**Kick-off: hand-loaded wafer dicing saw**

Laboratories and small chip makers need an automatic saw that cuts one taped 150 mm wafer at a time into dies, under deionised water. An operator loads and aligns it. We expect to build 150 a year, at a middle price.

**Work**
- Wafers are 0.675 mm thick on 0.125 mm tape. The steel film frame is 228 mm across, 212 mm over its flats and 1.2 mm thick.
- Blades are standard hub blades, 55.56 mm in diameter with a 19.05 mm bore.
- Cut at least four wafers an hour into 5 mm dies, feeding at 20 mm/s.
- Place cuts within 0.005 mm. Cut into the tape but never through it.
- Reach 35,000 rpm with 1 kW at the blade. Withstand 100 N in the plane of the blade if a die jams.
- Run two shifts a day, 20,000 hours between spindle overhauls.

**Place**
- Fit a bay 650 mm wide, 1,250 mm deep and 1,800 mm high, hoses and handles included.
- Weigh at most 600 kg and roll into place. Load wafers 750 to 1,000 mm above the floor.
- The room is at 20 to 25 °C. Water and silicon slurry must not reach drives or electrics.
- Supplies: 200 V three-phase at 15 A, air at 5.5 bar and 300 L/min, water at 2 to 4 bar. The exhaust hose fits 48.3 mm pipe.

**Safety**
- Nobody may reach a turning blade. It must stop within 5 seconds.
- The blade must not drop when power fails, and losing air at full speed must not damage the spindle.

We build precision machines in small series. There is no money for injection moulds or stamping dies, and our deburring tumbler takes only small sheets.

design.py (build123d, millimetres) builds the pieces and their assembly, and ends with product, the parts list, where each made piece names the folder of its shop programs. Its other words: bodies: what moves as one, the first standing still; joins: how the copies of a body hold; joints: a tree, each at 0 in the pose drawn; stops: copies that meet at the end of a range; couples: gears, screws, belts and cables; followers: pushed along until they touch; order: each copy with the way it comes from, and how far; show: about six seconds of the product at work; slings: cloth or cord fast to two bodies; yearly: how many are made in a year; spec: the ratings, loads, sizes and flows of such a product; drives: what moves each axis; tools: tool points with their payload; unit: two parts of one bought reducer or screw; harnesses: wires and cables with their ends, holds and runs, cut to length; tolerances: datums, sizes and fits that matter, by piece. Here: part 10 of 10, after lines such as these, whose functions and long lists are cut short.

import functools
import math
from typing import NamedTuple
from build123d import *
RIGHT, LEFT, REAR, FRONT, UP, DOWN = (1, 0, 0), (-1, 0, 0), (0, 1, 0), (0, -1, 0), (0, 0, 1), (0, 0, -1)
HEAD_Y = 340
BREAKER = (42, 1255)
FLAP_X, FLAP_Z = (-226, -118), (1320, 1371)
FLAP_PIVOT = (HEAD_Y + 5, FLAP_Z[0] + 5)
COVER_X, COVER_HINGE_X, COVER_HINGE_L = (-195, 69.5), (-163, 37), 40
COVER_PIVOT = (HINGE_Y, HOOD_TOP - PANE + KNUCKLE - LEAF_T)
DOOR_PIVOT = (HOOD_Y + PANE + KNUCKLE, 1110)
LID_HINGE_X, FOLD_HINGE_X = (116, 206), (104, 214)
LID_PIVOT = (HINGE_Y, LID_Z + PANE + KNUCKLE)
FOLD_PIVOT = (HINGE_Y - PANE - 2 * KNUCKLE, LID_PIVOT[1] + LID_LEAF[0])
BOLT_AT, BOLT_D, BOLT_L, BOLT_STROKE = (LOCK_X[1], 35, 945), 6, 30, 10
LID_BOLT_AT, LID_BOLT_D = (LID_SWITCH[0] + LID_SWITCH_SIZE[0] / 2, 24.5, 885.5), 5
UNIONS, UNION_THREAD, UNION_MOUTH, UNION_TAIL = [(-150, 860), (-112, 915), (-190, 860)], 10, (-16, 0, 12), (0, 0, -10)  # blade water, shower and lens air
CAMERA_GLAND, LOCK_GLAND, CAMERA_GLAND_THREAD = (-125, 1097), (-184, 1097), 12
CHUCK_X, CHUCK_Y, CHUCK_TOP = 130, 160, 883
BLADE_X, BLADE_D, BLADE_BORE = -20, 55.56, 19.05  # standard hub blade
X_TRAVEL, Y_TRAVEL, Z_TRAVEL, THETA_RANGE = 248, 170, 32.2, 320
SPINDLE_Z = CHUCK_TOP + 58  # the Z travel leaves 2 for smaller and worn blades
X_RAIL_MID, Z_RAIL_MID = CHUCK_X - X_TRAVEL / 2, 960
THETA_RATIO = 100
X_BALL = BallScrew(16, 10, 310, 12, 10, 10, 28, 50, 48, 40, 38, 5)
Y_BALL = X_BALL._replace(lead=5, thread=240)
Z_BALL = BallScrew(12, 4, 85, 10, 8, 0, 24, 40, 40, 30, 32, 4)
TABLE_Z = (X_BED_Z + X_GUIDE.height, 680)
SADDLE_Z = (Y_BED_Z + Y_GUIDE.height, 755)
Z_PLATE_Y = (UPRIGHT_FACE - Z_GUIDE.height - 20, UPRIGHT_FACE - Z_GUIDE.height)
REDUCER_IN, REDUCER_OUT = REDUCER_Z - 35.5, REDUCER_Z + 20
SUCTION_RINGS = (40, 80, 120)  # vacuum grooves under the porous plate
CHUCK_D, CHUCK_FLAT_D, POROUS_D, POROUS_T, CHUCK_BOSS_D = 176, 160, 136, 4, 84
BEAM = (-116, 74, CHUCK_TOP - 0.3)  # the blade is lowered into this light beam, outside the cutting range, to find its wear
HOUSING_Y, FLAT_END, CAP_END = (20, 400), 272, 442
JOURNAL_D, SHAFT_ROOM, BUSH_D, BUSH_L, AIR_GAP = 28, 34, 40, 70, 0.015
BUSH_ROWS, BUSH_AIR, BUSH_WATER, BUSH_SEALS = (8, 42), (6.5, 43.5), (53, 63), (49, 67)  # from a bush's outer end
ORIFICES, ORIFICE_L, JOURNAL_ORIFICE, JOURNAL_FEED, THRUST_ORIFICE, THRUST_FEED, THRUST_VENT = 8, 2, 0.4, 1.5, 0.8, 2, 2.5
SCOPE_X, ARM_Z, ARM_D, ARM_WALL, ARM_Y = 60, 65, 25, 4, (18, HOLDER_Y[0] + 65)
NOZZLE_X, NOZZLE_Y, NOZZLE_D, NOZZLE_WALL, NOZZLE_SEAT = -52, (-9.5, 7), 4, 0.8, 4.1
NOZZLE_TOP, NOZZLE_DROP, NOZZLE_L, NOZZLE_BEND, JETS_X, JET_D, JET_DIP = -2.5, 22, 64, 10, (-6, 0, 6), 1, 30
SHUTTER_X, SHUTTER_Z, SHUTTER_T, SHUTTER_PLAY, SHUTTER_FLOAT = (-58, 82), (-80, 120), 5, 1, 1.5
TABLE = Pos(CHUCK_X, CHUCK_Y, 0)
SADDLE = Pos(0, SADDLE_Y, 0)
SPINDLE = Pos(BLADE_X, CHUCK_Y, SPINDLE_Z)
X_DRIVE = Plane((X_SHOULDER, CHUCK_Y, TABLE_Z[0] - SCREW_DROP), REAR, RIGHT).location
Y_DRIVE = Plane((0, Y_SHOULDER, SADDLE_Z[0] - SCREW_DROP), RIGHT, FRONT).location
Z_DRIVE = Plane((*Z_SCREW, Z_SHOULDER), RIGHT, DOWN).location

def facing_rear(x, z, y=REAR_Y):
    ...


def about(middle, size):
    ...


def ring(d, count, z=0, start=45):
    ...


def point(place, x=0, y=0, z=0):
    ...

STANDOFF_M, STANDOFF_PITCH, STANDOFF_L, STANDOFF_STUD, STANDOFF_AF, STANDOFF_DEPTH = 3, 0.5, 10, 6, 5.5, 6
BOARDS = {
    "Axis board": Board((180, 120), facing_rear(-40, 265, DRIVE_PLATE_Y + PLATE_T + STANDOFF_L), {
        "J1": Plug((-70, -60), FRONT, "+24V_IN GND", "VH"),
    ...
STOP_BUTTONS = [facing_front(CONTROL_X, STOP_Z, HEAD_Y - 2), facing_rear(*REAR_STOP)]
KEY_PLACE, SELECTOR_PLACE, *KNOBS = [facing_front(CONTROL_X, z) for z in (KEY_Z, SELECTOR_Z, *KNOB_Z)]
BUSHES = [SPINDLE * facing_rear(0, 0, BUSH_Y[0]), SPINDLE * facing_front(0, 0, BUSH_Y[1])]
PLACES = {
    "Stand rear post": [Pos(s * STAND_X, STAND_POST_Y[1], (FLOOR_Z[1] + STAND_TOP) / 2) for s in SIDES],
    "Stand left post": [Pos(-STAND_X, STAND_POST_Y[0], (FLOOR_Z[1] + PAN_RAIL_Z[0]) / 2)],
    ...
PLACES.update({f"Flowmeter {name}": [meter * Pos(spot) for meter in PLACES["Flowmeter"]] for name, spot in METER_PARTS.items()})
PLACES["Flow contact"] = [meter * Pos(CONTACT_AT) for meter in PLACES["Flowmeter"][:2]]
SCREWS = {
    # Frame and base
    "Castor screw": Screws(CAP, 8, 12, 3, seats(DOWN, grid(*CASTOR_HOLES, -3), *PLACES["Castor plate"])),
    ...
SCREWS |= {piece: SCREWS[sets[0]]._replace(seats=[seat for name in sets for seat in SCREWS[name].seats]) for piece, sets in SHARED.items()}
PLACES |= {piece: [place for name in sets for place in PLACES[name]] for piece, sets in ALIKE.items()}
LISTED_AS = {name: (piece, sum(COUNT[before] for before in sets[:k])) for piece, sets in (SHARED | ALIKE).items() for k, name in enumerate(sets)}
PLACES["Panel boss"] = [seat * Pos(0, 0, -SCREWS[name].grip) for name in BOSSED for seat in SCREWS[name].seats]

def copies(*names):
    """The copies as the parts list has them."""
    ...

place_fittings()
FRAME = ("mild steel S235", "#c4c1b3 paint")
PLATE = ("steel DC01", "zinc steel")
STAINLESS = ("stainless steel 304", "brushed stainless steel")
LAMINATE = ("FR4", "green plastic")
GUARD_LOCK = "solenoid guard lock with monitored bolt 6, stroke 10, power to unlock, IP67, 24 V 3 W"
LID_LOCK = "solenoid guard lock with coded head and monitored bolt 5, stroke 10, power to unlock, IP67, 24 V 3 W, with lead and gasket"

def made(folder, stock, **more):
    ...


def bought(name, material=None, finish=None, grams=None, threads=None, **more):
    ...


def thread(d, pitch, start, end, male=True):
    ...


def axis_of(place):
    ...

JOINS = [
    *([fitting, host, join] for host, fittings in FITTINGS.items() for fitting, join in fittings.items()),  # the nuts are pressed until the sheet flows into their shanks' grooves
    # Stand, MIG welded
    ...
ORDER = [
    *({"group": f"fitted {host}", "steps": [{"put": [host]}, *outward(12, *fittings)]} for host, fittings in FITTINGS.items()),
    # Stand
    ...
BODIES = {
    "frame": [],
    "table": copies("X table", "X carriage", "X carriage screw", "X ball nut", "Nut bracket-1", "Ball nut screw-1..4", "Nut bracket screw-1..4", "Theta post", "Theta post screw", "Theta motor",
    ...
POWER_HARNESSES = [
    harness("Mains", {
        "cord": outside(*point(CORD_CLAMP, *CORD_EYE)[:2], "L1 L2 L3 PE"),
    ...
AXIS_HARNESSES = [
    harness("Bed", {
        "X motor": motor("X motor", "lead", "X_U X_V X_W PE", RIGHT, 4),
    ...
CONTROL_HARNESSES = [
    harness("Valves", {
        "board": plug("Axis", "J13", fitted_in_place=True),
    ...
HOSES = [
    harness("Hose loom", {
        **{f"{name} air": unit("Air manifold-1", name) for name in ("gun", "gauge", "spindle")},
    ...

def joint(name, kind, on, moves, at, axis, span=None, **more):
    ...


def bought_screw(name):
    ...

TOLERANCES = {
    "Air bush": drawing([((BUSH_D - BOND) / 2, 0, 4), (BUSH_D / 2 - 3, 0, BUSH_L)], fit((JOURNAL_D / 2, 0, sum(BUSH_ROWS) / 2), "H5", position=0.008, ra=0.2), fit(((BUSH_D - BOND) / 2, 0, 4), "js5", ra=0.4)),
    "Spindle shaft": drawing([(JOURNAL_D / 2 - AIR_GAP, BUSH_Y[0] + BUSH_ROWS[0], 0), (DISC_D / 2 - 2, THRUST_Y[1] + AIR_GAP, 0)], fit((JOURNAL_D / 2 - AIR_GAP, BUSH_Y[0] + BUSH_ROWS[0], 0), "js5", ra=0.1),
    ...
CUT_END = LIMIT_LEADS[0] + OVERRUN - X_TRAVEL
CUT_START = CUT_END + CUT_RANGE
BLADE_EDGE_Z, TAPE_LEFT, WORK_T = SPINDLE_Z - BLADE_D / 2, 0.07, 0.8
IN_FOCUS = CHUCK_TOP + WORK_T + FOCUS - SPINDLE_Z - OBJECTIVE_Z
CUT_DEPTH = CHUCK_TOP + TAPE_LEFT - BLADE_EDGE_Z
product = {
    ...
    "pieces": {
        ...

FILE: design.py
        "Rinse tee": bought("plug-in tee, stem 6, push-in branches 6 and 4 mm", "PBT", "black plastic", 6),
        "Flow switch": bought("water flow switch 1 L/min, reed contact 24 V, with lead", "PBT", "grey plastic", 80),
        "Air manifold": bought("push-in air manifold with mounting ears, five ports", "PBT", "black plastic", 50),
        "Filter bracket": made("filter_bracket", FRAME),
        **{name: made(name.lower().replace(" ", "_"), LAMINATE) for name in BOARDS},
        "Standoff": bought("male-female hexagon standoff M3 x 10 + 6, 5.5 across flats, brass", "brass", "brass", 2.23, thread(3, 0.5, -0.75, -STANDOFF_STUD) + thread(3, 0.5, STANDOFF_L, STANDOFF_L - STANDOFF_DEPTH, False)),
        "Cable bar": made("cable_bar", FRAME),
        "Cable riser": made("cable_riser", FRAME),
        "Cable stub": made("cable_stub", FRAME),
        "Saddle arm": made("saddle_arm", PLATE),
        "Loft grommet": bought("rubber grommet for a 40 mm hole, 40 x 30, 3 mm panel", "rubber", "black rubber", 6.8, flexible=True),

        "Plate grommet": bought("rubber grommet for a 40 mm hole, 40 x 30, 2 mm panel", "rubber", "black rubber", 6, flexible=True),
        "Wire grommet": bought("rubber grommet for a 16 mm hole, 16 x 12, 2 mm panel", "rubber", "black rubber", 1.1, flexible=True),
        "Conduit bend": bought("butt-weld pipe elbow 90 degrees, 21.3 x 1.6, radius 28", "stainless steel 304", "stainless steel", 35),
        "Water union": bought("bulkhead push-in elbow 6 mm, M10 x 1, stainless", "stainless steel", "stainless steel", 16, thread(UNION_THREAD, 1, -10, 0)),
        "Air union": bought("bulkhead push-in elbow 4 mm, M10 x 1, stainless", "stainless steel", "stainless steel", 20, thread(UNION_THREAD, 1, -10, 0)),
        "Union nut": bought("hex lock nut M10x1, 14 across flats, 3 high", "brass", "nickel", 2.3, thread(UNION_THREAD, 1, 0, 3, False)),
        "Small gland": bought("nylon cable gland M12 x 1.5, cable 3 to 6.5 mm, IP68", "PA6", "black plastic", 4, thread(CAMERA_GLAND_THREAD, 1.5, -8, 0)),
        "Gland nut": bought("hex lock nut M12x1.5, 15 across flats, 2.8 high", "brass", "nickel", 2, thread(CAMERA_GLAND_THREAD, 1.5, 0, 2.8, False)),
        "Lock bracket": made("lock_bracket", STAINLESS),
        "Guard lock": bought(GUARD_LOCK, "PBT", "black plastic", 220),
        "Guard lock bolt": bought(GUARD_LOCK, "stainless steel", "stainless steel", 6.6),
        "Lock keeper": bought("coded keeper for a solenoid guard lock, bore 7", "stainless steel", "stainless steel", 16),
        "Lid switch": bought(LID_LOCK, "PBT", "black plastic", 110),
        "Lid switch bolt": bought(LID_LOCK, "stainless steel", "stainless steel", 4.6),
        "Lid actuator": bought("coded eye actuator for a locking safety switch, 36 x 13 x 17", "stainless steel", "stainless steel", 12),
        **{name: bought_screw(name) for name in SCREWS if name not in LISTED_AS},
    },
    "bodies": BODIES,
    "joins": JOINS,
    "joints": [
        joint("x axis", "slide", "frame", "table", point(TABLE, z=TABLE_Z[0]), RIGHT, (-X_TRAVEL, 0)),
        joint("x screw", "hinge", "frame", "x screw", point(X_DRIVE), RIGHT),
        joint("theta", "hinge", "table", "chuck", point(TABLE, z=REDUCER_OUT), UP, about(0, THETA_RANGE)),
        joint("theta rotor", "hinge", "table", "theta rotor", point(TABLE, z=REDUCER_IN), UP),
        joint("y axis", "slide", "frame", "saddle", point(SADDLE, z=SADDLE_Z[0]), REAR, about(0, Y_TRAVEL)),
        joint("y screw", "hinge", "frame", "y screw", point(Y_DRIVE), REAR),
        joint("z axis", "slide", "saddle", "z slide", (0, Z_PLATE_Y[1], Z_RAIL_MID), UP, (-Z_TRAVEL, 0)),
        joint("z screw", "hinge", "saddle", "z screw", point(Z_DRIVE), UP),
        joint("spindle", "hinge", "z slide", "spindle", point(SPINDLE, y=HOUSING_Y[0]), REAR),
        joint("shutter", "slide", "frame", "shutter", (BLADE_X, HEAD_Y, SPINDLE_Z), UP, (-Z_TRAVEL - SHUTTER_PLAY, SHUTTER_PLAY)),
        joint("splash cover", "hinge", "frame", "cover", (COVER_HINGE_X[0], *COVER_PIVOT), LEFT, (0, 80), holds_by=["Cover hinge fork-1", "Cover hinge eye-1"]),
        joint("splash door", "hinge", "cover", "door", (COVER_HINGE_X[0], *DOOR_PIVOT), RIGHT, (0, 95), after={"splash cover": 80}, holds_by=["Cover hinge fork-3", "Cover hinge eye-3"]),
        joint("guard lock", "slide", "frame", "bolt", BOLT_AT, RIGHT, (0, BOLT_STROKE)),
        joint("lid", "hinge", "frame", "lid", (LID_HINGE_X[0], *LID_PIVOT), RIGHT, (0, 90), holds_by=["Lid catch-1", "Lid strike-1"]),  # the raised lid pulls on the magnet with 0.6 N
        joint("lid fold", "hinge", "lid", "lid front", (FOLD_HINGE_X[0], *FOLD_PIVOT), LEFT, (0, 180)),
        joint("lid lock", "slide", "frame", "lid bolt", LID_BOLT_AT, RIGHT, (0, BOLT_STROKE)),
        joint("card flap", "hinge", "frame", "flap", (sum(FLAP_X) / 2, *FLAP_PIVOT), RIGHT, (0, 90), holds_by=["Flap ring-1", "Card flap-1"]),
        joint("breaker", "hinge", "frame", "breaker handle", point(facing_rear(*BREAKER)), FRONT, (0, 90), holds_by=["Breaker drive-1", "Breaker handle-1"]),
        joint("front stop", "slide", "frame", "front stop", point(STOP_BUTTONS[0]), REAR, (0, 5)),
        joint("rear stop", "slide", "frame", "rear stop", point(STOP_BUTTONS[1]), FRONT, (0, 5)),
        joint("key", "hinge", "frame", "key", point(KEY_PLACE), REAR, (0, 90), holds_by=["Key switch-1", "Key-1"]),
        joint("selector", "hinge", "frame", "selector", point(SELECTOR_PLACE), REAR, (0, 90), holds_by=["Selector-1", "Selector knob-1"]),
        *(joint(f"light knob {k}", "hinge", "frame", f"light knob {k}", point(place), REAR, (-150, 150), holds_by=[f"Light knob bush-{k}", f"Light knob-{k}"]) for k, place in enumerate(KNOBS, 1)),
        *(joint(f"needle valve {k}", "hinge", "frame", f"needle {k}", point(place), REAR, holds_by=[f"Flowmeter valve-{k}", f"Flowmeter knob-{k}"]) for k, place in enumerate(PLACES["Flowmeter knob"], 1)),  # each screws in and out over a few turns
        *(joint(f"castor swivel {k}", "hinge", "frame", f"fork {k}", point(place), UP) for k, place in enumerate(PLACES["Castor fork"], 1)),
        *(joint(f"castor wheel {k}", "hinge", f"fork {k}", f"wheel {k}", point(place), axis_of(place * Rot(-90, 0, 0))) for k, place in enumerate(PLACES["Castor wheel"], 1)),
    ],
    "stops": [
        {"joint": "x axis", "at": -X_TRAVEL, "between": ["X table-1", "Stop buffer-1"]},
        {"joint": "x axis", "at": 0, "between": ["X table-1", "Stop buffer-2"]},
        {"joint": "y axis", "at": -Y_TRAVEL / 2, "between": ["Y saddle-1", "Stop buffer-3"]},
        {"joint": "y axis", "at": Y_TRAVEL / 2, "between": ["Y saddle-1", "Stop buffer-4"]},
        {"joint": "z axis", "at": -Z_TRAVEL, "between": ["Z plate-1", "Stop buffer-5"]},
        {"joint": "z axis", "at": 0, "between": ["Z plate-1", "Stop buffer-6"]},
        {"joint": "splash cover", "at": 0, "between": ["Splash cover-1", "Partition-1"]},
        {"joint": "lid", "at": 0, "between": ["Lid strike-1", "Lid catch-1"]},
        {"joint": "lid", "at": 90, "between": ["Lid rear leaf-1", "Lid seat-1"]},
        {"joint": "card flap", "at": 0, "between": ["Card flap-1", "Card drive-1"]},
    ],
    "couples": [
        *({"follows": f"{axis.lower()} screw", "drive": f"{axis.lower()} axis", "ratio": -360 / ball.lead, "between": [f"{axis} ball screw-1", f"{axis} ball nut-1"], "unit": True} for axis, ball in zip("XYZ", (X_BALL, Y_BALL, Z_BALL))),
        {"follows": "theta rotor", "drive": "theta", "ratio": -THETA_RATIO, "between": ["Reducer input-1", "Reducer output-1"], "unit": True},
        {"follows": "shutter", "drive": "z axis", "ratio": 1, "between": ["Splash shutter-1", "Spindle housing-1"]},  # no gear: the housing passes through the shutter and carries it
    ],
    "followers": [{"joint": "lid fold", "between": ["Lid front leaf-1", "Lid seat-1"], "toward": -1}],
    "slings": [["Left bellows-1", "frame", "table"], ["Right bellows-1", "table", "frame"]],
    # Steppers are rated at half of their holding torque, ball screws at 90% efficiency.
    "drives": [
        {"joint": "x axis", "by": ["X motor-1", "X motor shaft-1"], "rated": 360, "peak": 1070, "speed": 300, "brake": False},
        {"joint": "y axis", "by": ["Y motor-1", "Y motor shaft-1"], "rated": 1000, "peak": 2100, "speed": 100, "brake": False},
        {"joint": "z axis", "by": ["Z motor-1", "Z motor shaft-1"], "rated": 850, "peak": 1690, "speed": 30, "brake": True},
        {"joint": "theta", "by": ["Theta motor-1", "Theta motor shaft-1"], "rated": 20, "peak": 38, "speed": 90, "brake": False},
        {"joint": "spindle", "by": ["Spindle stator-1", "Rotor magnet-1"], "rated": 0.36, "peak": 0.5, "speed": 240000, "brake": False},
        {"joint": "guard lock", "by": ["Guard lock-1", "Guard lock bolt-1"], "rated": 3, "peak": 6, "speed": 100, "brake": False},
        {"joint": "lid lock", "by": ["Lid switch-1", "Lid switch bolt-1"], "rated": 3, "peak": 6, "speed": 100, "brake": False},
    ],
    "tools": [
        {"on": "Porous plate-1", "at": point(TABLE, z=CHUCK_TOP), "payload_kg": 1},
        {"on": "Blade-1", "at": point(SPINDLE, z=-BLADE_D / 2), "payload_kg": 0.05},
    ],
    "harnesses": [*POWER_HARNESSES, *AXIS_HARNESSES, *CONTROL_HARNESSES, *HOSES],
    "order": ORDER,
    "tolerances": TOLERANCES,
    "show": [
        {"move": {"splash cover": 75}, "seconds": 0.6},
        {"move": {"splash cover": 0, "lid": 90}, "seconds": 0.6},
        {"move": {"guard lock": BOLT_STROKE, "lid lock": BOLT_STROKE}, "seconds": 0.2},  # the axes have power only from here on
        {"move": {"x axis": BLADE_X + SCOPE_X - CHUCK_X, "y axis": -60, "z axis": IN_FOCUS, "theta": 90}, "seconds": 0.8},
        {"move": {"x axis": BLADE_X - BEAM[0] - CHUCK_X, "y axis": BEAM[1]}, "seconds": 0.5},
        {"move": {"z axis": BEAM[2] - BLADE_EDGE_Z}, "seconds": 0.25},
        {"move": {"z axis": 0}, "seconds": 0.25},
        {"move": {"x axis": CUT_START, "y axis": -45}, "seconds": 0.6},
        {"move": {"z axis": CUT_DEPTH, "spindle": 720}, "seconds": 0.25},
        {"move": {"x axis": CUT_END, "spindle": 2880}, "seconds": 0.8, "steady": True},
        {"move": {"z axis": 0, "spindle": 3600}, "seconds": 0.25},
        {"move": {"x axis": CUT_START, "y axis": 45, "theta": 0, "spindle": 5040}, "seconds": 0.5},
        {"move": {"z axis": CUT_DEPTH, "spindle": 5760}, "seconds": 0.25},
        {"move": {"x axis": CUT_END, "spindle": 7920}, "seconds": 0.8, "steady": True},
        {"move": {"z axis": 0, "spindle": 8640}, "seconds": 0.25},
        {"move": {"x axis": 0, "y axis": 0}, "seconds": 0.6},
        {"move": {"guard lock": 0, "lid lock": 0}, "seconds": 0.15},
        {"move": {"lid": 0}, "seconds": 0.6},
    ],
    "spec": {
        "grams": 513000,
        "size": [None, None, 1623],
        "volts": 200,
        "watts": 3000,
        "rpm": 40000,
        "wafer": 150,
        "bar": 5.5,
        "range_c": [20, 25],
        "meets": ["deionised water"],
        "wetted": copies("Pan", "Bulkhead", "Chuck body", "Porous plate", "Nozzle block", "Front nozzle", "Rear nozzle", "Shower nozzle"),
        "mates": [["Chuck body-1", "wafer chuck 150", point(TABLE, z=CHUCK_TOP), list(UP)], ["Blade mount-1", "blade spindle", point(SPINDLE), list(FRONT)]],
        "loads": [
            {"on": "Blade mount-1", "newtons": 100, "way": list(UP), "at": point(SPINDLE)},
            {"in": "Spindle housing-1", "bar": 5.5},
        ],
        "flows": [
            {"of": "air", "bar": 5.5, "in": point(PLACES["Spindle fitting"][0], z=10), "out": point(BUSHES[0], *ring(JOURNAL_D + 6, ORIFICES, BUSH_ROWS[0], 22.5)[0]), "bore": 1},
            {"of": "water", "bar": 3, "in": point(PLACES["Spindle fitting"][1], z=10), "out": point(PLACES["Spindle fitting"][2], z=10), "bore": 1.5},
            {"of": "water", "bar": 3, "in": point(PLACES["Water elbow"][0], 15, 0, 13), "out": point(SPINDLE * Pos(JETS_X[1], NOZZLE_Y[0], -NOZZLE_DROP) * Rot(-JET_DIP, 0, 0), y=1.5), "bore": 0.8},
            {"of": "vacuum", "bar": -0.85, "in": point(TABLE, SUCTION_RINGS[-1] / 2, 0, CHUCK_TOP - POROUS_T - 1), "out": point(PLACES["Air elbow"][0], 12, 0, 12), "bore": 1.5},
        ],
    },
}
